We keep getting the same request from the machine builders we supply: a ready rolling base for outdoor inspection and survey robots, so they can add their own electronics and skip the running gear. I want us to make a six-wheel off-road rover chassis, about 250 a year, at no more than €750 each to build. It carries 2 kg of battery, controller and sensors over grass, gravel, roots and stones. It should do 1.8 m/s on the flat, climb a 20 degree bank steadily with its load, and turn on the spot. Each wheel needs at least 110 mm of up-and-down travel. Loaded, I want 65 mm clear under the body and 40 mm under anything else, and it shouldn't bottom out below 2 g.

It has to stay within 550 mm long, 500 wide and 250 high wherever the wheels are, and under 5.5 kg without the payload, so one person can lift it from a car boot. Customers' mounts use 6-32 screws on 19.56 and 38.1 mm circles round a 12.7 mm hole, repeating every 19.05 mm, so the body must take those. They also like to fit their own wheels: the usual 12 mm hex with an M4 screw.

Power comes from the customer's 12 V controller, which has two outputs, each good for 60 A for a few seconds, on XT60 plugs. Main switch, main fuse and radio failsafe are theirs. A jammed wheel mustn't cook a motor or its wiring. Expect dust, mud and splashes, but no wading. If someone wrecks a leg, they should be able to swap it with hand tools and no soldering. How it's made, and by whom, is up to you.

---

**What the ground asks**

I expect 4.4 kg empty and carry 4.85 kg in the sums, to cover boards and leads. With 2 kg of payload that is 6.85 kg, or 67 N: 11.2 N a wheel. The hard case is one wheel carrying all 67 N at full bump.

**Decisions**

1. **Six sprung legs.** A rocker-bogie keeps six wheels down without springs, but at 1.8 m/s every stone knocks the payload. A single swing arm would tilt its wheel through the leg's whole 59° of movement. A parallelogram keeps the wheel upright, so each leg has two upper and two lower beams.

2. **One motor per wheel, no steering.** The controller has two outputs, so the rover turns by driving its sides at different speeds. Steered corners would need four more actuators. Chains from two motors would have to follow moving legs.

3. **Gearmotor: 12 V, 27:1, 313 rpm.**
   - Speed on a 137.2 mm tyre: 313/60 × π × 0.1372 = 2.25 m/s unloaded.
   - A 20° bank with 0.1 rolling resistance: 67 × (0.342 + 0.094) × 0.0686 / 6 = 0.33 N m per wheel.
   - A spin turn at 0.8 friction: about 0.39 N m on average, and up to 11.2 × 0.8 × 0.0686 = 0.61 at a middle wheel.
   - The motor gives 0.4 N m lasting and 2.9 N m stalled.

4. **Beam length: 117.35 mm between pivots.** At full droop opposite motors swing in until their caps lie below the spine's edges. The spacer in the shocks ends droop at 44°, which keeps the motors' caps 38 mm apart; without it droop would reach 53° and the caps would come within 9.4 mm of each other. A beam one 9.78 mm hole pitch shorter would give only 102 mm of wheel travel.

5. **Bought oil shocks, own springs.** A model-car shock, 127 mm between eyes with 45 mm of stroke, costs less than developing a damper for 1,500 a year. Its lower eye sits 68.45 mm along the beam. The full stroke would give 124 mm of wheel travel there, and a height of 261 mm with one wheel up and another down. So I order the shock with a 3.8 mm spacer under its piston, which leaves 41.2 mm of stroke and 111 mm of travel. One hole further out would give 108 mm even without the spacer, too little. Two springs in series give 0.55 N/mm. Loaded, the shock settles at about 105 mm, with 23 mm left. At full bump its 27 N supports 12.5 N per wheel, or 75 N over six, against 31 N of sprung weight: 2.4 g.

6. **A box spine of two channels.** The shock needs its top eye 65 mm above the lower pivot. On a single 38.1 mm channel, with the same shock hole, the eyes could never get more than 96 mm apart. Two identical channels, lip to lip, give 76.2 mm of height and room inside for wiring. They are extruded: the outer screw holes end 1.5 mm from the inside corner, where folded sheet would have its bend. All three faces carry the customers' pattern, and the legs use the same holes.

7. **Aluminium 6061-T6 for the structure.** Steel channels and beams would add about 1.6 kg and break the 5.5 kg limit. In the hard case the sprung beam sees 67 × 48.9 = 3,280 N mm at the shock hole, where the section modulus is 91 mm³: 36 MPa. The shock pushes beside the beam, which adds up to 40 MPa sideways.

8. **One bracket for three jobs.** Inner pivots, outer pivots and shock tops share one milled piece, 30 per rover. That makes 7,500 a year of a single part, which serves the cost aim.

9. **Wheel on the gearbox shaft.** An outboard bearing would need a second arm round the tyre. Without one, the wheel's 11.2 N puts 73 N on the front bearing. In the hard case it is about 440 N, close to what a 6 × 13 bearing stands at rest. Side force comes on top, 9 × 68.6 / 6.4 = 96 N in a spin turn, so a hard sideways landing can dent the bearing. This stays open: a gearmotor with larger or wider-spaced output bearings has to be found before release.

10. **A fuse for each motor.** Three stalled motors draw 60 A a side. Each has a self-resetting fuse that holds 5 A; the bank takes about 2.8 A. One junction board per side stands in the spine, its XT60 socket facing an open end: left side in front, right side behind, as seen from the front.

**How each piece is made**

- Channels: sawn from extrusion and drilled, 855 holes each. This is the largest machining job, and the price of the open pattern.
- Brackets and beams: milled from flat bar, so most faces stay as drawn.
- Motor and joining plates: laser-cut, then drilled; no tooling.
- Standoffs, spacers, posts, hex adaptors: turned from 6061 bar. Spring dividers: turned from acetal.
- Rims: moulded PA6, with slides for the bead seats. Tyres: natural rubber pressed round a loose core. Inserts: moulded foam. Caps: moulded TPE. At 1,500 a year these repeat enough to justify moulds.
- Springs: coiled from 1.4 and 1.3 mm wire.
- Boards: FR4, with 2 oz copper at the motors and four 3 oz layers at the junctions. The junction boards get a conformal coating once soldered, with sockets and fuses masked.
- Bought: gearmotors, shocks, grommets, connectors, fuses, clips, ties and screws.

**Leads**

Two 18 AWG silicone wires leave each motor cap, follow the gearmotor under two ties, climb a lower beam in two clips and enter the spine through a grommet. They end in an XT30 plug that passes the bare 12.7 mm hole before the grommet goes in, so a leg comes off with its lead complete.

**Assembly and service**

1. Glue tyres, with their foam, to the rims. Put springs on the shocks.
2. Build twelve side frames of two brackets, two beams and four pivots. Set each nut with a feeler gauge for 0.1 mm of end play.
3. Solder the terminal board and leads to each motor and fit the cap and ties. Thread the grommet on the leads, solder the plug, then fit plate and hex adaptor.
4. Screw two side frames to each plate and fit the wheel.
5. Fit the joining plates to the lower channel, then screw on the legs from inside with a ball-end driver about 18° off the screw's axis.
6. Fit the junction boards, plug in the motors, set the grommets and check each wheel's direction.
7. Screw the shock brackets to the upper channel, close the spine with it and fit the shocks.

To change a leg, free all six shocks, undo the eight upper seam screws, lift the upper channel, unplug the motor, free its leads from any clips in the spine, pull its grommet and undo the leg's four screws. At an end leg the junction board may have to come out too.

**Check against the brief**

- Length and width: met. 480 of 550 mm long; 430 of 500 wide with beams level.
- Height: not yet shown. 210 at full droop; with one wheel fully up and another fully down, 111.4 + 137.2 = 248.6 of 250 mm, and 0.4 mm of extra shock length uses up the rest. Without the spacer under each shock's piston, that pose would be 11 mm too high.
- Mass: met by estimate, 4.4 to 4.85 of 5.5 kg; to be weighed.
- Payload 2 kg, 2 g without bottoming: met with the payload centred and all six wheels down, 2.4 g; off-centre loads to be tested.
- Wheel travel: 111 mm as drawn against 110, too close to call met. The last 3 mm squeeze the bump rubber, and 1 mm of shock length moves the wheel about 3 mm, so travel and height must both be measured on the first rovers, and the spacer's length matched to the shocks as delivered.
- Clearance, loaded: met. About 74 mm under the spine's screw heads and clip ends, against 65; 45 mm under the lowest tie head, against 40.
- Speed: met, about 2.2 m/s on the flat against 1.8.
- 20° bank: met on paper, 0.33 of 0.4 N m; motor temperature to be tested.
- Turning on the spot: met for short turns only, since a middle wheel may need 0.61 N m against 0.4 lasting; motor temperature to be tested, as the caps cover the vents, and the longest turn set from it. That wheel's 4.6 A is also close to the 5 A its fuse holds.
- Mounting pattern and wheel hex: met. 3.6 mm holes on 19.56 and 38.1 mm circles round 12.7 mm holes, every 19.05 mm; 12 mm hex with M4 thread.
- 12 V supply: the XT60 sockets are there, but three stalled motors take an output's full 60 A for about 6 s. Whether it stands that long has to be asked of the buyer.
- Jammed wheel: at full voltage the fuse should cut off in about 6 s; to be tested. Missed below about 40% of full voltage, where a stall stays under 8.5 A and the fuse may never trip. The controller can't tell one jammed motor's 8 A from three climbing at 2.8 A, so before release each motor must get a self-resetting thermal cut-out, warmed by the motor's current as well as its heat, and proven with the wheel jammed at 40% of full voltage and below. The model doesn't have this cut-out: its trip point, and a place for it against the motor, have to be worked out.
- Dust and splashes: missed inside the spine, whose ends and hole pattern are open round the junction boards. Their conformal coating leaves the sockets and fuses exposed, so before release both boards must get covers, which the model lacks, and be tried in mud and spray. The motors are to be tested; their caps are open where the leads come out.
- Leg swap: met, no soldering, but the spine must be opened.
- €750: not costed. The shared bracket, bought shocks and gearmotors, bar stock and laser-cut plates serve it, but every piece has to be priced before release, the drilled channels first.

Also still open: 
- The beams run straight on their screws and will wear there; bushes, not in the model yet, have to be worked out. 
- The shock pushes on one side of the leg, so pivot play shows as twist, which those bushes must limit. 
- In the hard case its 145 N acts 14.1 mm out on the standoff, which needs about 2 kN of screw clamp to stay seated; harder landings can bend that screw. Its torque must be set and a stronger mount drawn.
- At full droop the spring passes its bracket's foot with about 1.8 mm to spare, to be checked on the first rovers. 
- A start at rated torque may pitch the rover to its stops, about 18° (111 mm of travel over 343 mm between end axles). The tyres push with 6 × 0.4 / 0.0686 = 35 N, about 0.11 m below the centre of mass: 3.9 N m, against springs that give about 10 N m per radian. This is an estimate to be tested, but it calls for stiffer springs or gentler starts; the buyer must say whether the controller can ramp them.

design.py (build123d, millimetres) builds the pieces and their assembly, and ends with product, the parts list, where each made piece names the folder of its shop programs. Its other words: bodies: what moves as one, the first standing still; joins: how the copies of a body hold; joints: a tree, each at 0 in the pose drawn; flexible: thin and springy; stops: copies that meet at the end of a range; loops: pins that close a linkage; couples: gears, screws, belts and cables; rolls: how it runs on the floor; springs: their two ends; cables: drawn only; order: each copy with the way it comes from, and how far; show: about six seconds of the product at work; along: threaded on before the wire is fixed; bends: pressed aside as the other moves; carries: the load of its use; yearly: how many are made in a year; spec: the ratings, loads, sizes and flows of such a product; drives: what moves each axis; tools: tool points with their payload. Part 1 of 2:

FILE: design.py
"""Six-wheel off-road rover chassis: a boxed, perforated spine on six sprung parallelogram legs, with a gearmotor at each wheel."""
from collections import defaultdict
from math import asin, cos, degrees, pi, radians, sin, sqrt

from build123d import *


# Screws: 6-32 UNC, ASME B18.3. Every screw is set in its tapped hole with medium thread locker, the pivot screws in their brackets too;
# a pivot's nylon-insert nut is run up against a feeler gauge, and only keeps the beam's end play.
UNC, UNC_PITCH, UNC_DRILL, CLEAR = 3.5, 0.794, 2.7, 3.6
HEAD_D, HEAD_H, KEY_AF = 5.7, 3.5, 2.78
BUTTON_D, BUTTON_H, BUTTON_AF = 6.6, 1.9, 1.98
SHORT_SCREW, STANDOFF_SCREW, EYE_SCREW, PIVOT_SCREW = 6.35, 11.1, 15.9, 22.2
NUT_AF, NUT_HEX, NUT_H = 7.9, 3.0, 4.5
WASHER_D, WASHER_BORE, WASHER_T = 9.5, 3.8, 1.0

SPINE_L, CHANNEL, WALL, CHANNEL_R, SEAM = 457.2, 38.1, 2.29, 1.0, 0.3
HALF = CHANNEL / 2
PITCH, BIG_HOLE, BIG_HOLES = 19.05, 12.7, 23
HUB_R = 9.78  # the 0.770 inch bolt circle
HUB_STEP = HUB_R * sin(radians(45))
OUTER_STEP = HALF * sin(radians(45))  # the 1.5 inch bolt circle
EDGE_STEP = HALF - OUTER_STEP
JOINER_L, JOINER_W, JOINER_WAIST, JOINER_R = 33.4, 17.5, 12.0, 1.5
JOINER_T = 4.76
JOINER_AT = (-5 * PITCH, 4 * PITCH)
GROMMET_D, GROMMET_BORE, GROMMET_LIP, TOP_GROMMET_AT = 20.6, 8.0, 3.2, -5 * PITCH

# Legs
WHEELBASE, DROOP = 9 * PITCH, 38
BEAM_PITCH, BEAM_HOLES, BEAM_W, BEAM_T = 9.779, 13, 9.525, 6.35
BEAM_L = (BEAM_HOLES - 1) * BEAM_PITCH
SHOCK_ARM = (BEAM_HOLES - 6) * BEAM_PITCH  # the sixth hole from the wheel
BRACKET_L, BRACKET_D, BRACKET_T, NOTCH_R = 33.4, 9.525, 6.35, 2.5
FOOT_L, FOOT_H, RELIEF, PIVOT_OUT = 6.4, 3.2, 3.8, 6.35
FOOT_THREAD = 5.3
BEVEL_AT, BEVEL_TURN = 2.4, 15  # from the pivot hole: the inner corner of each foot is bevelled for the shock's spring to pass at full droop
BRACKET_AT = 2 * PITCH - OUTER_STEP
SHOCK_BRACKET_AT = 2 * PITCH + OUTER_STEP
END_PLAY = 0.05  # each side of a beam
BEAM_AT = BRACKET_AT + BRACKET_T / 2 + WASHER_T + END_PLAY + BEAM_T / 2
PLATE_W, PLATE_H, PLATE_T, PLATE_R = 57.2, 34.0, 2.66, 1.5
STANDOFF_D, STANDOFF_L, SPACER_L = 6.35, 11.1, 4.76

# Gearmotor, along its shaft from the mounting face
GEARBOX_D, GEARBOX_L, PILOT_D, PILOT_H, FACE_CIRCLE = 32.0, 25.0, 20.0, 2.5, 26.0
SHAFT_D, SHAFT_L, SHAFT_FLAT, FLAT_FROM = 6.0, 20.5, 2.5, 8.0
CAN_D, CAN_FROM, CAN_TO, CAN_WALL = 35.8, 29.5, 84.5, 1.0
FLUX_D, FLUX_FROM, FLUX_TO = 38.0, 33.5, 68.5
BELL_TO, BOSS_D, BOSS_TO = 86.0, 15.5, 88.3
TAB_AT, TAB_W, TAB_T, TAB_TO = 13.5, 2.8, 0.5, 92.0
BEARING_D, BEARING_W, BEARING_AT = 13.0, 3.5, (-1.0, -7.4)  # 686
MODULE, SUN_TEETH, RING_TEETH, NOSE_L = 0.6, 11, 46, 7.4
SUN_D, RING_D = MODULE * SUN_TEETH, MODULE * RING_TEETH
STAGE, STAGE_L, CARRIER_D, CARRIER_T = 1 + RING_TEETH / SUN_TEETH, 8.6, 24.0, 2.6
ROTOR_D, ROTOR_SHAFT, STACK_FROM, STACK_TO = 23.0, 3.17, 38.0, 66.0
COMMUTATOR_D, BRUSH_AT = 8.0, 77.0
MAGNET_ARC = 130  # one magnet is centred behind the flux ring's split, where no flux crosses
GEARBOX_SEAM, STAKE_D, STAKES = 3.5, 2.6, (-24, 24, 156, 204)
CAP_D, CAP_BORE, CAP_TO, CAP_WALL = 38.4, 35.0, 96.8, 1.4
CAP_SHOULDER, CAP_TAPER, CAP_CROWN, CAP_R, PIP_D, PIP_H = 19.0, 2.4, 2.0, 3.5, 3.0, 0.4
WINDOW_W, WINDOW_FROM, WINDOW_H = 8.0, 12.0, 8.0  # for the leads

# Wheel, along its axis from the middle of the tread
WHEEL_AT, TYRE_R = 36.0, 68.6
ADAPTOR_D, ADAPTOR_FROM, ADAPTOR_L, HEX_AF, HEX_L = 15.0, 11.0, 21.0, 12.0, 6.0  # 12 mm wheel hex
ADAPTOR_BORE, SET_SCREW_D, SET_SCREW_L, SET_SCREW_AT = 11.0, 5.0, 5.0, 5.0  # its point covers the whole width of the shaft's flat
SEAT_R, FLANGE_R, RIM_HALF, FLANGE_T = 27.95, 31.0, 25.6, 1.5
BEAD_W, RIB_R, RIB_T, RIM_DRAFT = 3.0, 29.5, 1.5, 0.3
MOUTH_R, BARREL_R, LEDGE_AT, LEDGE_W = 26.7, 26.2, 10.0, 0.6
WEB_AT = ADAPTOR_FROM + ADAPTOR_L - WHEEL_AT
WEB_T, HUB_WALL, HUB_H, HEX_PLAY, WHEEL_HOLE = 2.4, 2.0, 5.5, 0.2, 4.3
SPOKES, SPOKE_T, RIM_WINDOW_D, RIM_WINDOW_AT = 6, 1.4, 11.0, 17.5
CROWN_R, CROWN_ARC, CROWN_HALF, TYRE_WALL = 65.0, 87.0, 21.0, 1.5
SHOULDER, BULGE, SIDEWALL, LIP = (58.6, 25.4), (51.0, 27.0), (41.0, 26.9), (FLANGE_R + 0.2, 25.4)
SEAM_W, SEAM_H = 0.8, 0.3
ROOM_R = 17.5
FOAM_HOLES, FOAM_HOLE_D, FOAM_HOLE_AT = 10, 22.0, 45.0
TREAD_PITCHES, LUG_H, LUG_ROOT, LUG_TAPER, DIMPLE_H = 9, 3.3, 1.0, 12, 3.2
INNER_ROW, OUTER_ROW = 6.8, 17.5
TREAD_TURN = {1: (10, 12, 0), -1: (20, 0, 0)}
# Tread blocks: quarter of the pitch, row, half outline and half dimple (round the tyre, toward the shoulder)
LUGS = [
    (0, INNER_ROW, [(0, -4.2), (5.6, -5.6), (4.2, 0), (5.6, 5.6), (0, 4.2)], [(0, -2.2), (1.8, -2.2), (1.8, 2.2), (0, 2.2)]),
    (1, OUTER_ROW, [(0, -6.3), (3.4, -3.0), (2.8, 0), (3.4, 3.0), (0, 6.1)], [(0, -3.2), (1.1, -2.4), (1.1, 2.4), (0, 3.2)]),
    (2, INNER_ROW, [(0, -5.2), (4.8, -2.2), (4.3, 1.2), (5.3, 5.0), (0, 3.9)], [(0, -2.4), (2.3, -0.8), (1.8, 1.7), (0, 1.7)]),
    (3, OUTER_ROW, [(0, -6.4), (1.8, -5.8), (3.3, 0.4), (6.2, 4.2), (4.6, 5.8), (0, 4.0)], [(0, -3.4), (0.7, -3.4), (1.6, 1.6), (0, 1.6)]),
]
SIDE_LUG_W = 5.2
SIDE_LUG = [(61.2, 21.6), (65.0, 23.0), (63.0, 27.4), (60.8, 27.0), (59.4, 29.8), (46.0, 26.5), (55.5, 25.5), (59.0, 23.8)]

# Shock, downward from the middle of its top eye
DROOP_SPACER_D, DROOP_SPACER_L = 5.0, 3.8  # under the piston: it ends the droop at 44 degrees, which keeps the height within 250
SHOCK_LONG, SHOCK_SHORT = 127.0 - DROOP_SPACER_L, 82.0  # between the eyes at its two stops
BALL_D, BALL_W, BALL_NECK, BALL_PLAY = 6.35, 6.0, 4.8, 0.1
EYE_D, EYE_T, EYE_MOUTH = 9.0, 3.4, 6.1
LID_FROM, LID_TO, LID_AF, LID_D, LID_LIP, LID_HOLE = 7.5, 16.5, 14.29, 15.4, 0.8, 9.8
EYE_FLANGE_D, EYE_FLANGE_T, EYE_BOSS_H = 11.3, 1.0, 1.5  # the cap clamps this flange on the body's end
PLUG_L, PLUG_GROOVE_D, PLUG_GROOVE_W, AIR_D, AIR_FROM = 2.6, 7.9, 1.4, 5.6, 8.0
BODY_D = 12.0
BODY_FROM = LID_FROM + LID_LIP + EYE_FLANGE_T
BORE, BORE_TO, FLOOR = 9.5, 60.5, 0.8
NOSE_D, GLAND_D, GLAND_L = 9.0, 5.6, 4.4
BODY_TO = BORE_TO + FLOOR + GLAND_L
SEAL_CAP_D, SEAL_CAP_L, KNURL_PITCH, KNURL_DEPTH = 12.0, 5.1, 1.5, 0.3
ROD_D, ROD_HOLE = 3.0, 3.1
STEM_D, STEM_L, STEM_NUT_H, ROD_THREAD = 2.0, 6.5, 2.8, 6.5
GUIDE_T, PISTON_T, PISTON_PLAY, ORIFICE_D, ORIFICE_AT, SHIM_T = 1.0, 2.0, 0.2, 1.2, 3.2, 0.3
COLLAR_D, COLLAR_FROM, COLLAR_T, SPIGOT_D, SPIGOT_H = 17.5, 16.6, 3.0, 13.5, 1.5
GROOVE_D, GROOVE_W = 13.7, 1.5
# The springs give 0.55 N/mm in series and 5.9 N as fitted, which holds the empty chassis in this stance. The payload leaves 23 of the 41.2 stroke
# and 77 under the spine, and it takes 2.4 g to bottom. Neither spring goes solid, and both stay seated at full droop.
SPRING_D = 16.5
UPPER_WIRE, UPPER_COILS, UPPER_FREE, UPPER_L = 1.4, 7, 31.6, 28.0
LOWER_WIRE, LOWER_COILS, LOWER_FREE = 1.3, 10, 65.0
DIVIDER_T, DIVIDER_BORE = 0.8, 12.3
# Its lower end, upward from the middle of the lower eye
ROD_END_D, SEAT_AT, SEAT_T, SEAT_HUB_D, SEAT_HUB_L, SEAT_SLOT = 5.6, 14.0, 1.4, 9.0, 5.5, 3.2
SEAT_FLOOR, SEAT_POCKET_D, BUMPER_D, BUMPER_H = 1.5, 9.4, 6.6, 3.0  # the rubber gives half its height before the seat meets the seal cap
ROD_END_L = SEAT_AT - SEAT_FLOOR
ROD_FROM, ROD_TO = ROD_END_L - ROD_THREAD, SHOCK_LONG + DROOP_SPACER_L - BORE_TO

# Boards and leads
BOARD_T, MOTOR_BOARD_D, MOTOR_BOARD_AT, TAB_HOLE = 1.6, 33.0, 88.6, 3.2
LEAD_D, LEAD_HOLE, LEAD_PAD = 2.3, 1.8, (2.1, -10.0)  # 18 AWG silicone wire
TIE_W, TIE_T, TIE_HEAD, TIE_HOLE, TIE_AT = 1.8, 0.8, 3.2, 2.1, (2.85, 9.5)
STRAP_W, STRAP_T, STRAP_HEAD = 2.5, 1.0, (3.4, 4.4)  # the ties round a gearmotor
CAP_TIE, GEARBOX_TIE = (70.5, 30), (23.5, 70)  # from the mounting face, and the leads' angle below level
CLIP_BORE, CLIP_WALL, CLIP_W, CLIP_FOOT, CLIP_HOLES = 5.4, 1.0, 4.0, (7.0, 1.2), (10, 4)
PEG_D, FIN_D, FIN_T, FIN_PITCH, FINS = 2.0, 3.9, 0.4, 1.0, 4
CLIP_H = CLIP_FOOT[1] + CLIP_WALL + CLIP_BORE / 2
JUNCTION_W, JUNCTION_FROM, JUNCTION_AT, JUNCTION_HOLE = 24.0, -29.0, 8 * PITCH - HUB_STEP, 3.7
JUNCTION_SCREWS, POST_L, POST_THREAD, INLET_DEPTH = [(-3.0, 2 * (HUB_STEP - PITCH)), (-3.0, PITCH)], 34.9, 7.0, 38.0
JUNCTION_TO = SPINE_L / 2 - INLET_DEPTH - JUNCTION_AT
BRANCH_AT = (-4.0, -15.5, 7.5)  # the far, middle and near motor's fuse and socket
XT30_AT, XT30_BODY, XT30_PINS, XT30_HOLE = 1.0, (10.2, 5.2, 8.0), 5.0, 1.8  # AMASS XT30UPB
XT60_BODY, XT60_PINS, XT60_HOLE = (15.5, 8.1, 18.2), 7.2, 2.7  # AMASS XT60PW
XT60_NOSE, XT60_TABS, XT60_SLOT = 16.35, (13.5, 6.0), (0.6, 1.7)  # from its pins
XT60_AT = JUNCTION_TO - XT60_NOSE
FUSE_AT, FUSE_BODY, FUSE_LIFT, FUSE_LEGS, FUSE_HOLE = -7.0, (10.4, 3.0, 14.3), 3.0, (5.1, 1.2), 1.0  # Bourns MF-RG500
RISER, FLOOR_CLIPS = 11.5, (-4 * PITCH, 4 * PITCH)  # the leads' way in the spine

# The linkage, from the middle of the lower channel
PIVOT_X = HALF + PIVOT_OUT
REACH, DROP = BEAM_L * cos(radians(DROOP)), BEAM_L * sin(radians(DROOP))
FACE_X = PIVOT_X + REACH + PIVOT_OUT
SPINE_Z = TYRE_R + DROP
TOP_EYE = Vector(PIVOT_X, SHOCK_BRACKET_AT - BRACKET_T / 2 - SPACER_L - BALL_W / 2, CHANNEL + OUTER_STEP)
LOW_EYE_Y = BEAM_AT + BEAM_T / 2 + STANDOFF_L + BALL_W / 2


def low_eye(droop):
    return Vector(PIVOT_X + SHOCK_ARM * cos(radians(droop)), LOW_EYE_Y, -OUTER_STEP - SHOCK_ARM * sin(radians(droop)))


def droop_at(shock_length):
    rise = TOP_EYE.Z + OUTER_STEP
    return degrees(asin((shock_length**2 - (LOW_EYE_Y - TOP_EYE.Y) ** 2 - rise**2 - SHOCK_ARM**2) / (2 * rise * SHOCK_ARM)))


SHOCK_L = (TOP_EYE - low_eye(DROOP)).length
DIVIDER_AT = COLLAR_FROM + COLLAR_T + UPPER_L
LOWER_L = SHOCK_L - DIVIDER_AT - DIVIDER_T - SEAT_AT
UP = (Align.CENTER, Align.CENTER, Align.MIN)
DOWN = (Align.CENTER, Align.CENTER, Align.MAX)


def turned(profile):
    """A solid of revolution about Z, from its (radius, height) corners."""
    with BuildPart() as part:
        with BuildSketch(Plane.XZ) as section:
            Polygon(*profile, align=None)
        revolve(section.sketch, Axis.Z)
    return part.part


def circles(builder, radius):
    return [edge for edge in builder.edges().filter_by(GeomType.CIRCLE) if abs(edge.radius - radius) < 0.01]


def knurl(diameter, top, bottom):
    """The grooves of a straight knurl."""
    with BuildPart() as grooves:
        with BuildSketch(Plane.XY.offset(bottom)), PolarLocations(diameter / 2, round(pi * diameter / KNURL_PITCH)):
            RegularPolygon(KNURL_DEPTH, 4)
        extrude(amount=top - bottom)
    return grooves.part


def hexagon(across_flats):
    return RegularPolygon(across_flats / 2, 6, major_radius=False)


# ---------------------------------------------------------------- spine

def channel_section():
    """Across and up, with the web at the bottom."""
    with BuildSketch() as section:
        Rectangle(CHANNEL, CHANNEL)
        fillet(section.vertices().group_by(Axis.Y)[0], CHANNEL_R)
        with Locations((0, WALL)):
            Rectangle(CHANNEL - 2 * WALL, CHANNEL, mode=Mode.SUBTRACT)
        with Locations((0, HALF)):
            Rectangle(2 * CHANNEL, SEAM, mode=Mode.SUBTRACT)
    return section.sketch


def bay_holes():
    """The small holes between one large hole and the next: (along, across) from the first."""
    pairs = [(HUB_STEP, HUB_STEP), (PITCH - HUB_STEP, HUB_STEP), (EDGE_STEP, OUTER_STEP), (OUTER_STEP, OUTER_STEP)]
    return [(PITCH / 2, 0)] + [(along, side * across) for along, across in pairs for side in (1, -1)]


def channel_holes():
    """Large and small holes of one face: (along, across) from its middle."""
    big = [((n - BIG_HOLES // 2) * PITCH, 0) for n in range(BIG_HOLES)]
    small = [(n * PITCH - SPINE_L / 2 + along, across) for n in range(BIG_HOLES + 1) for along, across in bay_holes()]
    return big, small + [(along, side * HUB_R) for along, _ in big for side in (1, -1)]


def make_channel():
    field = CHANNEL - 2 * WALL
    big, small = channel_holes()
    holes = [Wire.make_circle(d / 2, Plane((*at, 0))) for d, group in ((BIG_HOLE, big), (CLEAR, small)) for at in group]
    pattern = Face(Wire.make_rect(SPINE_L, field), holes)
    with BuildSketch(Plane.YZ) as edges:  # the corners and lips that no hole reaches
        add(channel_section())
        Rectangle(field, 2 * CHANNEL, mode=Mode.SUBTRACT)
        Rectangle(2 * CHANNEL, field, mode=Mode.SUBTRACT)
    with BuildPart() as channel:
        extrude(edges.sketch, SPINE_L / 2, both=True)
        for face in (Plane.XY.offset(-HALF), Plane.XZ.offset(-HALF), Plane.XZ.offset(HALF - WALL)):
            extrude(face * pattern, WALL, dir=face.z_dir)
    return channel.part


def joiner_outline():
    scallop = BIG_HOLE * 1.1
    with BuildSketch() as outline:
        RectangleRounded(JOINER_L, JOINER_W, JOINER_R)
        with GridLocations(0, JOINER_WAIST + 2 * scallop, 1, 2):
            Circle(scallop, mode=Mode.SUBTRACT)
    return outline.sketch


JOINER_HOLES = [(x * OUTER_STEP, y * EDGE_STEP) for x in (-1, 1) for y in (-1, 1)] + [(0, 0)]


def make_joining_plate():
    with BuildPart() as plate:
        extrude(joiner_outline(), JOINER_T)
        with Locations(JOINER_HOLES):
            Hole(UNC / 2)  # tapped 6-32
    return plate.part


def make_grommet():
    with BuildPart() as grommet:
        Cylinder(GROMMET_D / 2, WALL + 2 * GROMMET_LIP)
        Hole(GROMMET_BORE / 2)
        fillet(grommet.edges().filter_by(GeomType.CIRCLE), GROMMET_LIP * 0.6)
        with BuildSketch():
            Circle(GROMMET_D)
            Circle(BIG_HOLE / 2, mode=Mode.SUBTRACT)
        extrude(amount=WALL / 2, both=True, mode=Mode.SUBTRACT)
    return grommet.part


# ---------------------------------------------------------------- legs

def beam_outline():
    with BuildSketch() as outline:
        with Locations((BEAM_L / 2, 0)):
            SlotCenterToCenter(BEAM_L, BEAM_W)
    return outline.sketch


def make_beam():
    with BuildPart() as beam:
        extrude(beam_outline(), BEAM_T / 2, both=True)
        with Locations([(n * BEAM_PITCH, 0) for n in range(BEAM_HOLES)]):
            Hole(CLEAR / 2)
    return beam.part


def bracket_outline():
    """Along the bracket, and out from its feet."""
    with BuildSketch() as outline:
        with Locations((0, BRACKET_D / 2)):
            Rectangle(BRACKET_L, BRACKET_D)
        RectangleRounded(BRACKET_L - 2 * FOOT_L, 2 * FOOT_H, NOTCH_R, mode=Mode.SUBTRACT)
    return outline.sketch


BRACKET_HOLES = [(x, PIVOT_OUT) for x in (-OUTER_STEP, -EDGE_STEP, EDGE_STEP, OUTER_STEP)]


def make_bracket():
    with BuildPart() as bracket:
        extrude(bracket_outline(), BRACKET_T / 2, both=True)
        with Locations((0, 0, BRACKET_T / 2)):
            Box(BRACKET_L - 2 * FOOT_L, 2 * BRACKET_D + 2, RELIEF, align=DOWN, mode=Mode.SUBTRACT)
        with Locations([Pos(side * OUTER_STEP, PIVOT_OUT, BRACKET_T / 2) * Rot(0, 0, side * BEVEL_TURN) * Pos(0, BEVEL_AT) for side in (-1, 1)]):
            Box(BRACKET_D, BRACKET_D, BRACKET_T, rotation=(-45, 0, 0), align=UP, mode=Mode.SUBTRACT)
        with Locations(BRACKET_HOLES):
            Hole(UNC / 2)  # tapped 6-32
        with Locations(Plane.XZ), GridLocations(2 * OUTER_STEP, 0, 2, 1):
            Hole(UNC / 2, FOOT_THREAD)  # tapped 6-32
    return bracket.part


PLATE_HOLES = [(x * OUTER_STEP, y * across) for x in (-1, 1) for y in (-1, 1) for across in (OUTER_STEP, BRACKET_AT)]
FACE_HOLES = [(x * FACE_CIRCLE / 2 * sin(radians(45)), y * FACE_CIRCLE / 2 * sin(radians(45))) for x in (-1, 1) for y in (-1, 1)]
PILOT_HOLE, M3_CLEAR = PILOT_D + 0.1, 3.4


def plate_outline():
    with BuildSketch() as outline:
        RectangleRounded(PLATE_H, PLATE_W, PLATE_R)
    return outline.sketch


def make_motor_plate():
    with BuildPart() as plate:
        extrude(plate_outline(), PLATE_T)
        Hole(PILOT_HOLE / 2)
        with Locations(PLATE_HOLES):
            Hole(CLEAR / 2)
        with Locations(FACE_HOLES):
            Hole(M3_CLEAR / 2)
    return plate.part


def sleeve(length, bore):
    with BuildPart() as part:
        Cylinder(STANDOFF_D / 2, length, align=UP)
        chamfer(part.edges().filter_by(GeomType.CIRCLE), 0.3)
        Hole(bore / 2)
    return part.part


def make_standoff():
    return sleeve(STANDOFF_L, UNC)  # tapped through, 6-32


def make_eye_spacer():
    return sleeve(SPACER_L, CLEAR)


def make_board_post():
    with BuildPart() as post:
        Cylinder(STANDOFF_D / 2, POST_L, align=UP)
        chamfer(post.edges().filter_by(GeomType.CIRCLE), 0.3)
        with Locations(Plane.XY.offset(POST_L), Plane.YX):
            Hole(UNC / 2, POST_THREAD)  # tapped 6-32
            Hole(UNC_DRILL / 2, POST_THREAD + 3 * UNC_PITCH)
    return post.part


# ---------------------------------------------------------------- wheel

def make_hex_adaptor():
    hub = ADAPTOR_L - HEX_L
    with BuildPart() as adaptor:
        Cylinder(ADAPTOR_D / 2, hub, align=UP)
        chamfer(adaptor.edges().sort_by(Axis.Z)[0], 1)
        with BuildSketch(Plane.XY.offset(hub)):
            hexagon(HEX_AF)
        extrude(amount=HEX_L)
        add(turned([(HEX_AF / 2, ADAPTOR_L), (ADAPTOR_D / 2, ADAPTOR_L), (ADAPTOR_D / 2, ADAPTOR_L - 0.9)]), mode=Mode.SUBTRACT)
        Hole(2)  # tapped M4 for the wheel screw
        add(turned([(0, 0), (SHAFT_D / 2 + 0.3, 0), (SHAFT_D / 2, 0.3), (SHAFT_D / 2, ADAPTOR_BORE - 0.6), (SHAFT_D / 2 - 0.1, ADAPTOR_BORE - 0.6),
                    (SHAFT_D / 2 - 0.1, ADAPTOR_BORE), (0, ADAPTOR_BORE)]), mode=Mode.SUBTRACT)
        with Locations(Plane((ADAPTOR_D / 2, 0, SET_SCREW_AT), z_dir=(1, 0, 0))):
            Hole(SET_SCREW_D / 2, ADAPTOR_D / 2)  # tapped M5 for the set screw
    return adaptor.part


BEAD_OUT = RIM_HALF - FLANGE_T - RIM_DRAFT
BEAD_IN = BEAD_OUT - BEAD_W


def make_rim():
    side = [(SEAT_R, BEAD_IN - RIB_T), (RIB_R, BEAD_IN - RIB_T + RIM_DRAFT / 2), (RIB_R, BEAD_IN - RIM_DRAFT / 2), (SEAT_R, BEAD_IN),
            (SEAT_R, BEAD_OUT), (FLANGE_R, BEAD_OUT + RIM_DRAFT), (FLANGE_R, RIM_HALF - 0.4), (FLANGE_R - 0.4, RIM_HALF), (MOUTH_R + 0.4, RIM_HALF), (MOUTH_R, RIM_HALF - 0.4)]
    ledge = [(MOUTH_R - RIM_DRAFT / 2, LEDGE_AT), (MOUTH_R - RIM_DRAFT / 2 - LEDGE_W, LEDGE_AT - LEDGE_W)]
    web = [(BARREL_R - LEDGE_W, WEB_AT + WEB_T), (0, WEB_AT + WEB_T), (0, WEB_AT), (BARREL_R, WEB_AT)]
    with BuildPart() as rim:
        add(turned(side + ledge + web + [(r, -z) for r, z in reversed(side)]))
        fillet(circles(rim, BARREL_R) + circles(rim, BARREL_R - LEDGE_W), WEB_T / 3)
        with BuildSketch(Plane.XY.offset(WEB_AT)):
            hexagon(HEX_AF + HEX_PLAY + 2 * HUB_WALL)
            with PolarLocations(0, SPOKES):
                Rectangle(MOUTH_R, SPOKE_T, align=(Align.MIN, Align.CENTER))
        extrude(amount=-HUB_H, taper=1)
        with BuildSketch(Plane.XY.offset(WEB_AT)):
            hexagon(HEX_AF + HEX_PLAY)
        extrude(amount=-HUB_H, taper=-0.6, mode=Mode.SUBTRACT)
        Hole(WHEEL_HOLE / 2)
        with PolarLocations(RIM_WINDOW_AT, SPOKES, 180 / SPOKES):
            Hole(RIM_WINDOW_D / 2)
    return rim.part


def crown(across):
    """The carcass at that distance from the middle of the tread: (radius, across)."""
    return CROWN_R - CROWN_ARC + sqrt(CROWN_ARC**2 - across**2), across


def tyre_outside():
    """The carcass's section, from the crown round the shoulder to the bead."""
    with BuildSketch() as section:
        with BuildLine():
            ThreePointArc(crown(0), crown(CROWN_HALF / 2), crown(CROWN_HALF))
            ThreePointArc(crown(CROWN_HALF), SHOULDER, BULGE)
            ThreePointArc(BULGE, SIDEWALL, LIP)
            Polyline(LIP, (LIP[0], BEAD_OUT + RIM_DRAFT), (FLANGE_R, BEAD_OUT + RIM_DRAFT), (SEAT_R, BEAD_OUT), (SEAT_R, 0), crown(0))
        make_face()
        mirror(about=Plane.XZ)
    return section.sketch


def tyre_room(wall, foot):
    """The section of the room in the carcass, with thicker shoulders, down to the corners in foot."""
    half = SIDEWALL[1] - wall
    top, mid, corner = [(crown(z)[0] - wall, z) for z in (0, half / 2, half)]
    with BuildSketch() as section:
        with BuildLine():
            ThreePointArc(top, mid, corner)
            Polyline(corner, (SIDEWALL[0], half), *foot, top)
        make_face()
        fillet(section.vertices().sort_by_distance(corner)[0], ROOM_R)
        mirror(about=Plane.XZ)
    return section.sketch


def tread_block(across, outline, dimple):
    radius, _ = crown(across)
    lean = asin(across / CROWN_ARC)
    seat = Plane((radius, 0, across), x_dir=(0, 1, 0), z_dir=(cos(lean), 0, sin(lean)))
    whole = lambda half: half + [(-u, w) for u, w in reversed(half[1:-1])]
    with BuildPart() as block:
        with BuildSketch(seat.offset(-LUG_ROOT)):
            Polygon(*whole(outline), align=None)
        extrude(amount=LUG_ROOT + LUG_H)
        draft(block.faces().sort_by(Axis(seat.origin, seat.z_dir))[1:-1], seat.offset(-LUG_ROOT), LUG_TAPER)
        with BuildSketch(seat.offset(LUG_H)):
            Polygon(*whole(dimple), align=None)
        extrude(amount=-DIMPLE_H, mode=Mode.SUBTRACT)
    return block.part


def tread():
    """All blocks and shoulder lugs; one side leads the other by a quarter pitch."""
    quarter = 90 / TREAD_PITCHES
    with BuildPart() as side_lug:
        with BuildSketch(Plane.XZ):
            Polygon(*SIDE_LUG, align=None)
        extrude(amount=SIDE_LUG_W / 2, both=True)
    pitch = [Rot(0, 0, n * quarter) * tread_block(*block) for n, *block in LUGS] + [Rot(0, 0, 2 * quarter) * side_lug.part]
    pitch += [Rot(0, 0, -quarter) * mirror(block, Plane.XY) for block in pitch]
    return [Rot(0, 0, 4 * quarter * n + quarter / 2) * block for n in range(TREAD_PITCHES) for block in pitch]


def make_tyre():
    outside, blocks = tyre_outside(), tread()
    room = tyre_room(TYRE_WALL, [(RIB_R, BEAD_IN - RIM_DRAFT / 2), (SEAT_R, BEAD_IN), (0, BEAD_IN), (0, 0)])
    with BuildSketch(Plane.XZ) as carcass:
        add(outside)
        with Locations((CROWN_R, 0)):
            Rectangle(2 * SEAM_H, SEAM_W)  # the mould line
        add(room, mode=Mode.SUBTRACT)
    with BuildPart() as tyre:
        revolve(carcass.sketch, Axis.Z)
        add(blocks)
    return tyre.part


def make_tyre_insert():
    clear = BEAD_IN - RIB_T - 0.2
    room = tyre_room(TYRE_WALL + 0.05, [(SEAT_R + 0.6, clear), (SEAT_R, 0)])
    with BuildSketch(Plane.XZ) as section:
        add(room)
        Rectangle(2 * TYRE_R, 2 * clear, mode=Mode.INTERSECT)
    with BuildPart() as foam:
        revolve(section.sketch, Axis.Z)
        with PolarLocations(FOAM_HOLE_AT, FOAM_HOLES):
            Hole(FOAM_HOLE_D / 2)
    return foam.part


# ---------------------------------------------------------------- gearmotor: one bought unit, its teeth not drawn

def make_gearbox_housing():
    with BuildPart() as housing:
        Cylinder(GEARBOX_D / 2, GEARBOX_L, align=DOWN)
        chamfer(housing.edges().filter_by(GeomType.CIRCLE), 0.5)
        Cylinder(PILOT_D / 2, PILOT_H, align=UP)
        chamfer(housing.edges().sort_by(Axis.Z)[-1], 0.4)
        with Locations((0, 0, -GEARBOX_SEAM)):
            Torus(GEARBOX_D / 2, 0.25, mode=Mode.SUBTRACT)  # the seam of its front cover
        Hole(BEARING_D / 2)
        with Locations((0, 0, -NOSE_L)):
            Cylinder(RING_D / 2, GEARBOX_L, align=DOWN, mode=Mode.SUBTRACT)
        with Locations(FACE_HOLES):
            Hole(1.5, NOSE_L - 1)  # tapped M3
    return housing.part


def make_output_bearing():
    race, ball = (SHAFT_D + BEARING_D) / 4, 1.0
    with BuildPart() as bearing:
        Cylinder(BEARING_D / 2, BEARING_W, align=UP)
        Hole(SHAFT_D / 2 + 0.01)
        with BuildSketch():
            Circle(race + ball * 0.7)
            Circle(race - ball * 0.7, mode=Mode.SUBTRACT)
        extrude(amount=BEARING_W, mode=Mode.SUBTRACT)
        with Locations((0, 0, BEARING_W / 2)), PolarLocations(race, 7):
            Cylinder(ball, 2 * ball)
    return bearing.part


def planet_stage(top):
    """A carrier with its three pins and planets, hanging from that height."""
    orbit, planet = (RING_D + SUN_D) / 4, (RING_D - SUN_D) / 4 - 0.05
    with BuildPart() as stage:
        with Locations((0, 0, top)):
            Cylinder(CARRIER_D / 2, CARRIER_T, align=DOWN)
            with PolarLocations(orbit, 3):
                Cylinder(1.5, STAGE_L - 1, align=DOWN)
        with Locations((0, 0, top - CARRIER_T - 0.3)), PolarLocations(orbit, 3):
            Cylinder(planet, STAGE_L - CARRIER_T - 0.6, align=DOWN)
    return stage.part


def make_output_shaft():
    top = -NOSE_L - 0.1
    with BuildPart() as shaft:
        with Locations((0, 0, top)):
            Cylinder(SHAFT_D / 2 - 0.01, SHAFT_L - top, align=UP)
        chamfer(shaft.edges().sort_by(Axis.Z)[-1], 0.4)
        with Locations((SHAFT_FLAT + SHAFT_D / 2, 0, FLAT_FROM)):
            Box(SHAFT_D, SHAFT_D, SHAFT_L, align=UP, mode=Mode.SUBTRACT)
        add(planet_stage(top))
    return shaft.part


def make_first_carrier():
    top = -NOSE_L - 0.1 - STAGE_L
    with BuildPart() as carrier:
        add(planet_stage(top))
        with Locations((0, 0, top)):
            Cylinder(SUN_D / 2, STAGE_L - CARRIER_T - 0.1, align=UP)
    return carrier.part


def make_motor_adaptor():
    r, step = GEARBOX_D / 2, (GEARBOX_L + CAN_FROM) / 2
    return turned([(SUN_D, -GEARBOX_L), (r, -GEARBOX_L), (r, -step), (r + 0.8, -step - 0.5), (r + 0.8, -CAN_FROM), (SUN_D, -CAN_FROM)])


def make_motor_can():
    with BuildPart() as can:
        with Locations((0, 0, -CAN_FROM)):
            Cylinder(CAN_D / 2, CAN_TO - CAN_FROM, align=DOWN)
        fillet(can.edges().sort_by(Axis.Z)[-1], 1.5)
        with Locations([Rot(0, 0, turn) * Pos(CAN_D / 2, 0, STAKE_D / 2 - FLUX_FROM + 0.1) for turn in STAKES]):  # the dents that stake the flux ring
            Cylinder(STAKE_D / 2, CAN_WALL, rotation=(0, 90, 0), mode=Mode.SUBTRACT)
        with BuildSketch(Plane.XY.offset(-FLUX_FROM)):  # the split flux ring
            Circle(FLUX_D / 2)
            with Locations((-FLUX_D / 2, 0)):
                Rectangle(4, 2.5, mode=Mode.SUBTRACT)
        extrude(amount=FLUX_FROM - FLUX_TO)
        with Locations((0, 0, -CAN_FROM - CAN_WALL)):
            Cylinder(CAN_D / 2 - CAN_WALL, CAN_TO, align=DOWN, mode=Mode.SUBTRACT)
        with Locations((0, 0, -CAN_FROM + 2)):
            Cylinder(4, 5, align=DOWN)  # the front bush
        Hole(ROTOR_SHAFT / 2 + 0.02)
        with BuildSketch(Plane.XZ), Locations((0, -BRUSH_AT)):  # vents at the brushes
            SlotOverall(9, 4)
        extrude(amount=CAN_D, both=True, mode=Mode.SUBTRACT)
        with Locations((0, 0, -CAN_TO)), GridLocations(CAN_D, 0, 2, 1):  # notches at the end bell
            Box(4, 4, 3, mode=Mode.SUBTRACT)
    return can.part


def make_magnet():
    with BuildPart() as magnet:
        with BuildSketch(Plane.XZ):
            with Locations((ROTOR_D / 2 + 0.4, -STACK_TO - 2)):
                Rectangle((CAN_D - ROTOR_D) / 2 - CAN_WALL - 0.4, STACK_TO - STACK_FROM + 4, align=Align.MIN)
        revolve(axis=Axis.Z, revolution_arc=MAGNET_ARC)
    return magnet.part


def make_rotor():
    pinion = NOSE_L + 0.2 + STAGE_L + CARRIER_T
    with BuildPart() as rotor:
        with Locations((0, 0, -pinion)):
            Cylinder(ROTOR_SHAFT / 2, BOSS_TO - pinion - 0.3, align=DOWN)
            Cylinder(SUN_D / 2, STAGE_L - CARRIER_T, align=DOWN)
        with BuildSketch(Plane.XY.offset(-STACK_FROM)):  # the five-slot stack
            Circle(ROTOR_D / 2)
            with PolarLocations(ROTOR_D / 2, 5):
                Rectangle(5, 2, mode=Mode.SUBTRACT)
        extrude(amount=STACK_FROM - STACK_TO)
        add(turned([(0, -CAN_FROM - 3.1), (3, -CAN_FROM - 3.1), (7, -STACK_FROM + 4), (8.5, -STACK_FROM), (8.5, -STACK_TO), (7, -STACK_TO - 4.5),
                    (COMMUTATOR_D / 2, -STACK_TO - 6), (COMMUTATOR_D / 2, -CAN_TO + 2.1), (0, -CAN_TO + 2.1)]))  # windings and commutator
    return rotor.part


def make_end_bell():
    with BuildPart() as bell:
        add(turned([(0, -CAN_TO + 2), (CAN_D / 2 - CAN_WALL, -CAN_TO + 2), (CAN_D / 2 - CAN_WALL, -CAN_TO), (CAN_D / 2, -CAN_TO), (CAN_D / 2, -BELL_TO),
                    (BOSS_D / 2, -BELL_TO), (BOSS_D / 2 - 0.5, -BOSS_TO), (0, -BOSS_TO)]))
        Hole(ROTOR_SHAFT / 2 + 0.02)
        with Locations((0, 0, -CAN_TO)):
            with GridLocations(2 * TAB_AT, 0, 2, 1):
                Box(TAB_T, TAB_W, 10, mode=Mode.SUBTRACT)
            with GridLocations(CAN_D, 0, 2, 1):
                Box(4, 4, 4, align=DOWN, mode=Mode.SUBTRACT)
    return bell.part


def make_brush():
    """The terminal tab with its arm and carbon."""
    with BuildPart() as brush:
        with Locations((TAB_AT, 0, -BRUSH_AT)):
            Box(TAB_T, TAB_W, TAB_TO - BRUSH_AT, align=DOWN)
        with Locations((COMMUTATOR_D / 2 + 0.03, 0, -BRUSH_AT)):
            Box(TAB_AT - COMMUTATOR_D / 2 + TAB_T, 4, 5, align=(Align.MIN, Align.CENTER, Align.CENTER))
    return brush.part


def cap_body(diameter, height):
    """Straight over the can, then drawn in to a flat cone."""
    corner = (diameter / 2 - CAP_TAPER * (height - CAP_SHOULDER) / (CAP_TO - FLUX_TO - CAP_SHOULDER), height - CAP_CROWN)
    with BuildPart() as body:
        with BuildSketch(Plane.XZ) as section:
            Polygon((0, 0), (diameter / 2, 0), (diameter / 2, CAP_SHOULDER), corner, (PIP_D, height), (0, height), align=None)
            fillet(section.vertices().sort_by_distance((diameter / 2, CAP_SHOULDER))[0], 3 * CAP_R)
            fillet(section.vertices().sort_by_distance(corner)[0], CAP_R)
        revolve(axis=Axis.Z)
    return body.part


def cap_room():
    return cap_body(CAP_BORE, CAP_TO - FLUX_TO - CAP_WALL)


def make_motor_cap():
    with BuildPart() as cap:
        add(cap_body(CAP_D, CAP_TO - FLUX_TO))
        with Locations((0, 0, CAP_TO - FLUX_TO)):
            Cone(PIP_D / 2, PIP_D / 4, PIP_H, align=UP)
        add(cap_room(), mode=Mode.SUBTRACT)
        add(cap_window(), mode=Mode.SUBTRACT)
    return cap.part


def cap_window():
    with BuildPart() as window:
        with BuildSketch(Plane.XY.offset(CAP_TO - FLUX_TO - WINDOW_H)), Locations((0, WINDOW_FROM + CAP_D / 4)):
            RectangleRounded(WINDOW_W, CAP_D / 2, 1.5)
        extrude(amount=WINDOW_H + 1)
    return window.part


# ---------------------------------------------------------------- shock: one bought unit, which takes the maker's own springs
# An emulsion shock: it is filled with the rod in, so that the air which the rod draws in on its way out takes up its volume. The oil is not drawn

def make_shock_body():
    r, shoulder = BODY_D / 2, BORE_TO + FLOOR
    outside = [(r - 0.35, BODY_FROM), (r, BODY_FROM + 0.35), (r, shoulder - 0.3), (r - 0.3, shoulder), (NOSE_D / 2, shoulder), (NOSE_D / 2, BODY_TO - 0.35), (NOSE_D / 2 - 0.35, BODY_TO)]
    inside = [(GLAND_D / 2 + 0.3, BODY_TO), (GLAND_D / 2, BODY_TO - 0.3), (GLAND_D / 2, shoulder), (ROD_HOLE / 2, shoulder), (ROD_HOLE / 2, BORE_TO),
              (BORE / 2, BORE_TO), (BORE / 2, BODY_FROM + 0.2), (BORE / 2 + 0.2, BODY_FROM)]
    return turned([(r, -s) for r, s in outside + inside])


def make_shock_cap():
    r, floor = LID_D / 2, LID_FROM + LID_LIP
    with BuildPart() as cap:
        add(turned([(LID_HOLE / 2, -LID_FROM), (r - 0.7, -LID_FROM), (r, -LID_FROM - 0.7), (r, -LID_TO + 0.6), (r - 0.6, -LID_TO), (BODY_D / 2, -LID_TO),
                    (BODY_D / 2, -floor), (LID_HOLE / 2, -floor)]))
        with BuildSketch():
            hexagon(LID_AF)
        extrude(amount=-LID_TO, mode=Mode.INTERSECT)
    return cap.part


def make_seal_cap():
    r, top, end = SEAL_CAP_D / 2, BODY_TO + FLOOR - SEAL_CAP_L, BODY_TO + FLOOR
    with BuildPart() as cap:
        add(turned([(NOSE_D / 2, -top), (r - 0.3, -top), (r, -top - 0.3), (r, -end + 1.6), (r - 0.7, -end), (ROD_HOLE / 2 + 0.1, -end), (ROD_HOLE / 2 + 0.1, -BODY_TO), (NOSE_D / 2, -BODY_TO)]))
        add(knurl(SEAL_CAP_D, -top - 0.6, -end + 1.9), mode=Mode.SUBTRACT)
    return cap.part


def make_collar():
    with BuildPart() as collar:
        Cylinder(COLLAR_D / 2, COLLAR_T, align=DOWN)
        chamfer(collar.edges().filter_by(GeomType.CIRCLE), 0.4)
        add(knurl(COLLAR_D, 0, -COLLAR_T), mode=Mode.SUBTRACT)
        Cylinder(SPIGOT_D / 2, COLLAR_T + SPIGOT_H, align=DOWN)
        Hole(BODY_D / 2)  # threaded M12 x 0.5
        with Locations((0, 0, -COLLAR_T / 2)):
            Cylinder(GROOVE_D / 2, GROOVE_W, mode=Mode.SUBTRACT)
    return collar.part


def make_shock_rod():
    r, stem, tip = ROD_D / 2, STEM_D / 2, ROD_TO + STEM_L
    return turned([(0, ROD_FROM), (r - 0.35, ROD_FROM), (r, ROD_FROM + 0.35), (r, ROD_TO), (stem, ROD_TO), (stem, tip - 0.3), (stem - 0.3, tip), (0, tip)])


def make_piston():
    with BuildPart() as piston:
        Cylinder((BORE - PISTON_PLAY) / 2, PISTON_T, align=UP)
        chamfer(piston.edges().filter_by(GeomType.CIRCLE), 0.5)
        Hole(STEM_D / 2 + 0.05)
        with PolarLocations(ORIFICE_AT, 2):
            Hole(ORIFICE_D / 2)
    return piston.part


def make_rod_guide():
    return ring(GLAND_D - 0.1, ROD_HOLE, GUIDE_T)


def make_droop_spacer():
    return ring(DROOP_SPACER_D, ROD_D, DROOP_SPACER_L)


def make_bump_rubber():
    return ring(BUMPER_D, ROD_D, BUMPER_H)


def ball_socket():
    with BuildPart() as socket:
        Sphere((BALL_D + BALL_PLAY) / 2, rotation=(90, 0, 0))
        Cylinder(EYE_MOUTH / 2, EYE_D, rotation=(90, 0, 0))
    return socket.part


def make_top_eye():
    floor = LID_FROM + LID_LIP
    with BuildPart() as eye:
        with BuildSketch(Plane.XZ):
            Circle(EYE_D / 2)
            Rectangle(EYE_D, LID_FROM, align=(Align.CENTER, Align.MAX))
        extrude(amount=EYE_T / 2, both=True)
        with Locations((0, 0, -floor)):
            Cylinder(LID_HOLE / 2 - 0.05, EYE_BOSS_H, align=UP)
            Cylinder(EYE_FLANGE_D / 2, EYE_FLANGE_T, align=DOWN)
            Cylinder(BORE / 2 - 0.05, EYE_FLANGE_T + PLUG_L, align=DOWN)
        with Locations((0, 0, -BODY_FROM - (PLUG_L + PLUG_GROOVE_W) / 2)):
            add(ring(BORE, PLUG_GROOVE_D, PLUG_GROOVE_W), mode=Mode.SUBTRACT)  # for the cap's seal
        with Locations((0, 0, -AIR_FROM)):
            Cylinder(AIR_D / 2, LID_TO, align=DOWN, mode=Mode.SUBTRACT)  # room for the piston's nut at full bump
        add(ball_socket(), mode=Mode.SUBTRACT)
    return eye.part


def make_rod_end():
    with BuildPart() as end:
        Cylinder(EYE_D / 2, EYE_T, rotation=(90, 0, 0))
        add(turned([(0, 3.4), (EYE_T / 2 - 0.1, 3.4), (ROD_END_D / 2, 5.2), (ROD_END_D / 2, ROD_END_L), (0, ROD_END_L)]))
        with Locations((0, 0, ROD_END_L)):
            Hole(ROD_D / 2, ROD_THREAD + 1)  # tapped M3
        add(ball_socket(), mode=Mode.SUBTRACT)
    return end.part


def make_spring_seat():
    """About the face that the spring bears on."""
    hole, pocket, socket, hub = ROD_HOLE / 2 + 0.1, SEAT_POCKET_D / 2, ROD_END_D / 2 + 0.1, SEAT_HUB_D / 2
    with BuildPart() as seat:
        add(turned([(hole, -SEAT_FLOOR), (hole, 0), (pocket, 0), (pocket, SPIGOT_H), (SPIGOT_D / 2 - 0.3, SPIGOT_H), (SPIGOT_D / 2, 0), (COLLAR_D / 2, 0), (COLLAR_D / 2 - 0.05, -SEAT_T),
                    (hub, -SEAT_T), (hub - 0.5, -SEAT_HUB_L), (socket + 0.1, -SEAT_HUB_L), (socket, -SEAT_FLOOR)]))
        fillet(circles(seat, hub), SEAT_T / 2)
        Box(COLLAR_D, SEAT_SLOT, 3 * SEAT_HUB_L, align=(Align.MAX, Align.CENTER, Align.CENTER), mode=Mode.SUBTRACT)
    return seat.part


def make_eye_ball():
    with BuildPart() as ball:
        Sphere(BALL_D / 2)
        Box(BALL_D + 1, BALL_D + 1, BALL_W - 1, mode=Mode.INTERSECT)
        Cylinder(BALL_NECK / 2, BALL_W)
        Hole(CLEAR / 2)
    return ball.part


def make_upper_spring():
    return ring(SPRING_D, SPRING_D - 2 * UPPER_WIRE, UPPER_L)


def make_lower_spring():
    return ring(SPRING_D, SPRING_D - 2 * LOWER_WIRE, LOWER_L)


def make_spring_divider():
    with BuildPart() as divider:
        Cylinder(SPRING_D / 2, DIVIDER_T, align=DOWN)
        with Locations((0, 0, SPIGOT_H)):
            Cylinder(SPIGOT_D / 2, DIVIDER_T + 2 * SPIGOT_H, align=DOWN)
        Hole(DIVIDER_BORE / 2)
    return divider.part


# ---------------------------------------------------------------- boards and plugs

def make_motor_board():
    with BuildPart() as board:
        Cylinder(MOTOR_BOARD_D / 2, BOARD_T, align=UP)
        with GridLocations(2 * TAB_AT, 0, 2, 1):
            Hole(TAB_HOLE / 2)
        with Locations((0, LEAD_PAD[1])), GridLocations(2 * LEAD_PAD[0], 0, 2, 1):
            Hole(LEAD_HOLE / 2)
        with Locations((0, TIE_AT[1])), GridLocations(2 * TIE_AT[0], 0, 2, 1):
            Hole(TIE_HOLE / 2)
    return board.part


def make_cable_tie():
    """Drawn tight through a motor board and round its two leads."""
    width, height = 2 * TIE_AT[0] - TIE_T, BOARD_T + LEAD_D * 1.1
    with BuildPart() as tie:
        with BuildSketch(Plane.XZ), Locations((0, height / 2)):
            RectangleRounded(width + 2 * TIE_T, height + 2 * TIE_T, TIE_T)
            Rectangle(width, height, mode=Mode.SUBTRACT)
        extrude(amount=TIE_W / 2, both=True)
        with Locations((TIE_AT[0], 0, BOARD_T + 0.1)):
            Box(TIE_HEAD, TIE_HEAD, TIE_HEAD, align=(Align.MIN, Align.CENTER, Align.MIN))
    return tie.part


def motor_tie(diameter):
    """Drawn tight round a gearmotor and its two leads, which lie toward +Y; its head lies beside them."""
    r, ridge, touch = diameter / 2, diameter / 2 + LEAD_D * 1.1, radians(35)
    with BuildPart() as tie:
        with BuildSketch() as loop:
            for more, mode in ((STRAP_T, Mode.ADD), (0, Mode.SUBTRACT)):
                x, y = (r + more) * sin(touch), (r + more) * cos(touch)
                with BuildLine():
                    ThreePointArc((-x, y), (0, -r - more), (x, y))
                    Polyline((x, y), (LEAD_D + more / 3, ridge + more), (-LEAD_D - more / 3, ridge + more), (-x, y))
                make_face(mode=mode)
        extrude(loop.sketch, STRAP_W / 2, both=True)
        with Locations(Rot(0, 0, -48) * Pos(0, r + (STRAP_T + STRAP_HEAD[0]) / 2)):
            Box(STRAP_HEAD[1], STRAP_HEAD[0], STRAP_HEAD[1])
    return tie.part


def make_lead_clip():
    with BuildPart() as clip:
        Cylinder(PEG_D / 2, FINS * FIN_PITCH + FIN_T, align=DOWN)
        with Locations([(0, 0, -(n + 1) * FIN_PITCH) for n in range(FINS)]):
            Cylinder(FIN_D / 2, FIN_T)  # the fins fold back in the beam's hole
        Cylinder(CLIP_FOOT[0] / 2, CLIP_FOOT[1] + CLIP_WALL / 2, align=UP)
        with BuildSketch(Plane.YZ), Locations((0, CLIP_H)):
            Circle(CLIP_BORE / 2 + CLIP_WALL)
            Circle(CLIP_BORE / 2, mode=Mode.SUBTRACT)
            Rectangle(LEAD_D * 0.7, CLIP_BORE, align=(Align.CENTER, Align.MIN), mode=Mode.SUBTRACT)
        extrude(amount=CLIP_W / 2, both=True)
    return clip.part


FUSE_PINS = [(side * FUSE_LEGS[0] / 2, -side * FUSE_LEGS[1] / 2) for side in (-1, 1)]


def make_junction_board():
    with BuildPart() as board:
        with Locations((0, JUNCTION_FROM)):
            Box(JUNCTION_W, JUNCTION_TO - JUNCTION_FROM, BOARD_T, align=(Align.CENTER, Align.MIN, Align.MIN))
        with Locations(JUNCTION_SCREWS):
            Hole(JUNCTION_HOLE / 2)
        with Locations([(XT30_AT, y) for y in BRANCH_AT]), GridLocations(0, XT30_PINS, 1, 2):
            Hole(XT30_HOLE / 2)
        with Locations([Pos(FUSE_AT, y) * Rot(0, 0, 90) for y in BRANCH_AT]), Locations(FUSE_PINS):
            Hole(FUSE_HOLE / 2)
        with Locations((0, XT60_AT)), GridLocations(XT60_PINS, 0, 2, 1):
            Hole(XT60_HOLE / 2)
        with BuildSketch(), Locations((0, XT60_AT + XT60_TABS[1])), GridLocations(XT60_TABS[0], 0, 2, 1):
            SlotOverall(XT60_SLOT[1], XT60_SLOT[0], rotation=90)
        extrude(amount=BOARD_T, mode=Mode.SUBTRACT)
    return board.part


def make_fuse():
    with BuildPart() as fuse:
        with Locations((0, 0, FUSE_LIFT)):
            Box(*FUSE_BODY, align=UP)
            fillet(fuse.edges().filter_by(Axis.Y), 1.5)
            with Locations(FUSE_PINS):
                Cylinder(FUSE_HOLE / 2 - 0.1, FUSE_LIFT + BOARD_T + 1, align=DOWN)
    return fuse.part


def keyed_outline(body, wall=0.0):
    with BuildSketch() as outline:
        Rectangle(body[0] - 2 * wall, body[1] - 2 * wall)
        chamfer(outline.vertices().group_by(Axis.X)[0], (body[1] - 2 * wall) * 0.3)  # the minus side
    return outline.sketch

def make_motor_socket():
    with BuildPart() as socket:
        extrude(keyed_outline(XT30_BODY), XT30_BODY[2] / 2)
        extrude(keyed_outline(XT30_BODY, 0.7), XT30_BODY[2])
        with GridLocations(XT30_PINS, 0, 2, 1):
            Cylinder(XT30_HOLE / 2 - 0.1, BOARD_T + 1, align=DOWN)
    return socket.part


def make_supply_socket():
    """It lies on the board, on two pins and two tabs, with its mouth toward +Y."""
    mouth = Plane((0, XT60_NOSE, XT60_BODY[1] / 2), x_dir=(1, 0, 0), z_dir=(0, -1, 0))
    with BuildPart() as socket:
        extrude(mouth * keyed_outline(XT60_BODY), XT60_BODY[2])
        extrude(mouth * keyed_outline(XT60_BODY, 0.7), XT60_BODY[1], mode=Mode.SUBTRACT)
        with Locations(mouth.offset(1)), GridLocations(XT60_PINS, 0, 2, 1):
            Cylinder(XT60_PINS / 4, XT60_BODY[1], align=UP)  # the contacts
        with Locations((0, 0, -BOARD_T - 1)):
            with GridLocations(XT60_PINS, 0, 2, 1):
                Cylinder(XT60_HOLE / 2 - 0.1, XT60_BODY[1], align=UP)
            with Locations((0, XT60_TABS[1])), GridLocations(XT60_TABS[0], 0, 2, 1):
                Box(XT60_SLOT[0] - 0.2, XT60_SLOT[1] - 0.6, XT60_BODY[1], align=UP)
    return socket.part


def make_motor_plug():
    with BuildPart() as plug:
        extrude(keyed_outline(XT30_BODY), XT30_BODY[2])
        extrude(keyed_outline(XT30_BODY), -XT30_BODY[2] / 2)
        extrude(keyed_outline(XT30_BODY, 0.7), -XT30_BODY[2] / 2, mode=Mode.SUBTRACT)
    return plug.part


# ---------------------------------------------------------------- standard parts

def ring(outside, bore, height):
    with BuildPart() as part:
        Cylinder(outside / 2, height, align=UP)
        Hole(bore / 2)
    return part.part


def socket_screw(length, d=UNC, head_d=HEAD_D, head_h=HEAD_H, key=KEY_AF, button=False):
    crest = [(head_d / 2, head_h * 0.2), (head_d * 0.38, head_h * 0.7), (key * 0.65, head_h)] if button else [(head_d / 2, head_h * 0.9), (head_d * 0.45, head_h)]
    with BuildPart() as screw:
        add(turned([(0, -length), (d * 0.38, -length), (d / 2, d * 0.12 - length), (d / 2, 0), (head_d / 2, 0), *crest, (0, head_h)]))
        with BuildSketch(Plane.XY.offset(head_h)):
            hexagon(key)
        extrude(amount=-head_h * 0.55, mode=Mode.SUBTRACT)
    return screw.part


def lock_nut(d, across_flats, hex_h, height):
    r, corner = across_flats / 2, across_flats * 0.6
    with BuildPart() as nut:
        with BuildSketch():
            hexagon(across_flats)
        extrude(amount=height)
        add(turned([(d / 2, 0), (r, 0), (corner, r * 0.12), (corner, hex_h - r * 0.12), (r * 0.95, hex_h), (r * 0.95, height - r * 0.15), (r * 0.8, height), (d / 2, height)]), mode=Mode.INTERSECT)
    return nut.part


def make_set_screw():
    with BuildPart() as screw:
        add(turned([(0, -SET_SCREW_L), (SET_SCREW_D * 0.38, -SET_SCREW_L), (SET_SCREW_D / 2, SET_SCREW_D * 0.12 - SET_SCREW_L), (SET_SCREW_D / 2, 0), (0, 0)]))
        with BuildSketch():
            hexagon(SET_SCREW_D / 2)
        extrude(amount=-2, mode=Mode.SUBTRACT)
    return screw.part


def o_ring(bore, cord):
    with BuildPart() as part:
        Torus((bore + cord) / 2, cord / 2)
    return part.part


# ---------------------------------------------------------------- where each copy sits, what carries it, and how it goes in

X, Y, Z = Vector(1, 0, 0), Vector(0, 1, 0), Vector(0, 0, 1)
places, bodies = defaultdict(list), defaultdict(list, spine=[])
joins, joints, stops, loops, couples, springs, bends, drives, wheels, cables, order = ([] for _ in range(11))
SPINE = Pos(0, 0, SPINE_Z)


def copy(piece, body, place):
    places[piece].append(place)
    bodies[body].append(name := f"{piece}-{len(places[piece])}")
    return name


def facing(point, way, x_way=None):
    return Plane(origin=point, x_dir=x_way, z_dir=way).location


def point(frame, *at):
    return list((frame * Pos(*at)).position)


def way(frame, direction):
    return [round(v, 6) + 0.0 for v in (frame * Pos(direction)).position - frame.position]


def put(copies, frame=None, direction=None, travel=15):
    step = {"put": [copies] if isinstance(copies, str) else list(copies)}
    return step | {"from": way(frame, direction), "travel": travel} if frame else step


def group(name, steps):
    order.append({"group": name, "steps": steps})
    return "@" + name


def hinge(name, on, moves, frame, at, axis, **more):
    joints.append({"name": name, "type": "hinge", "on": on, "moves": moves, "at": point(frame, at), "axis": way(frame, axis), **more})


BUMP = [DROOP - droop_at(SHOCK_LONG), DROOP - droop_at(SHOCK_SHORT)]
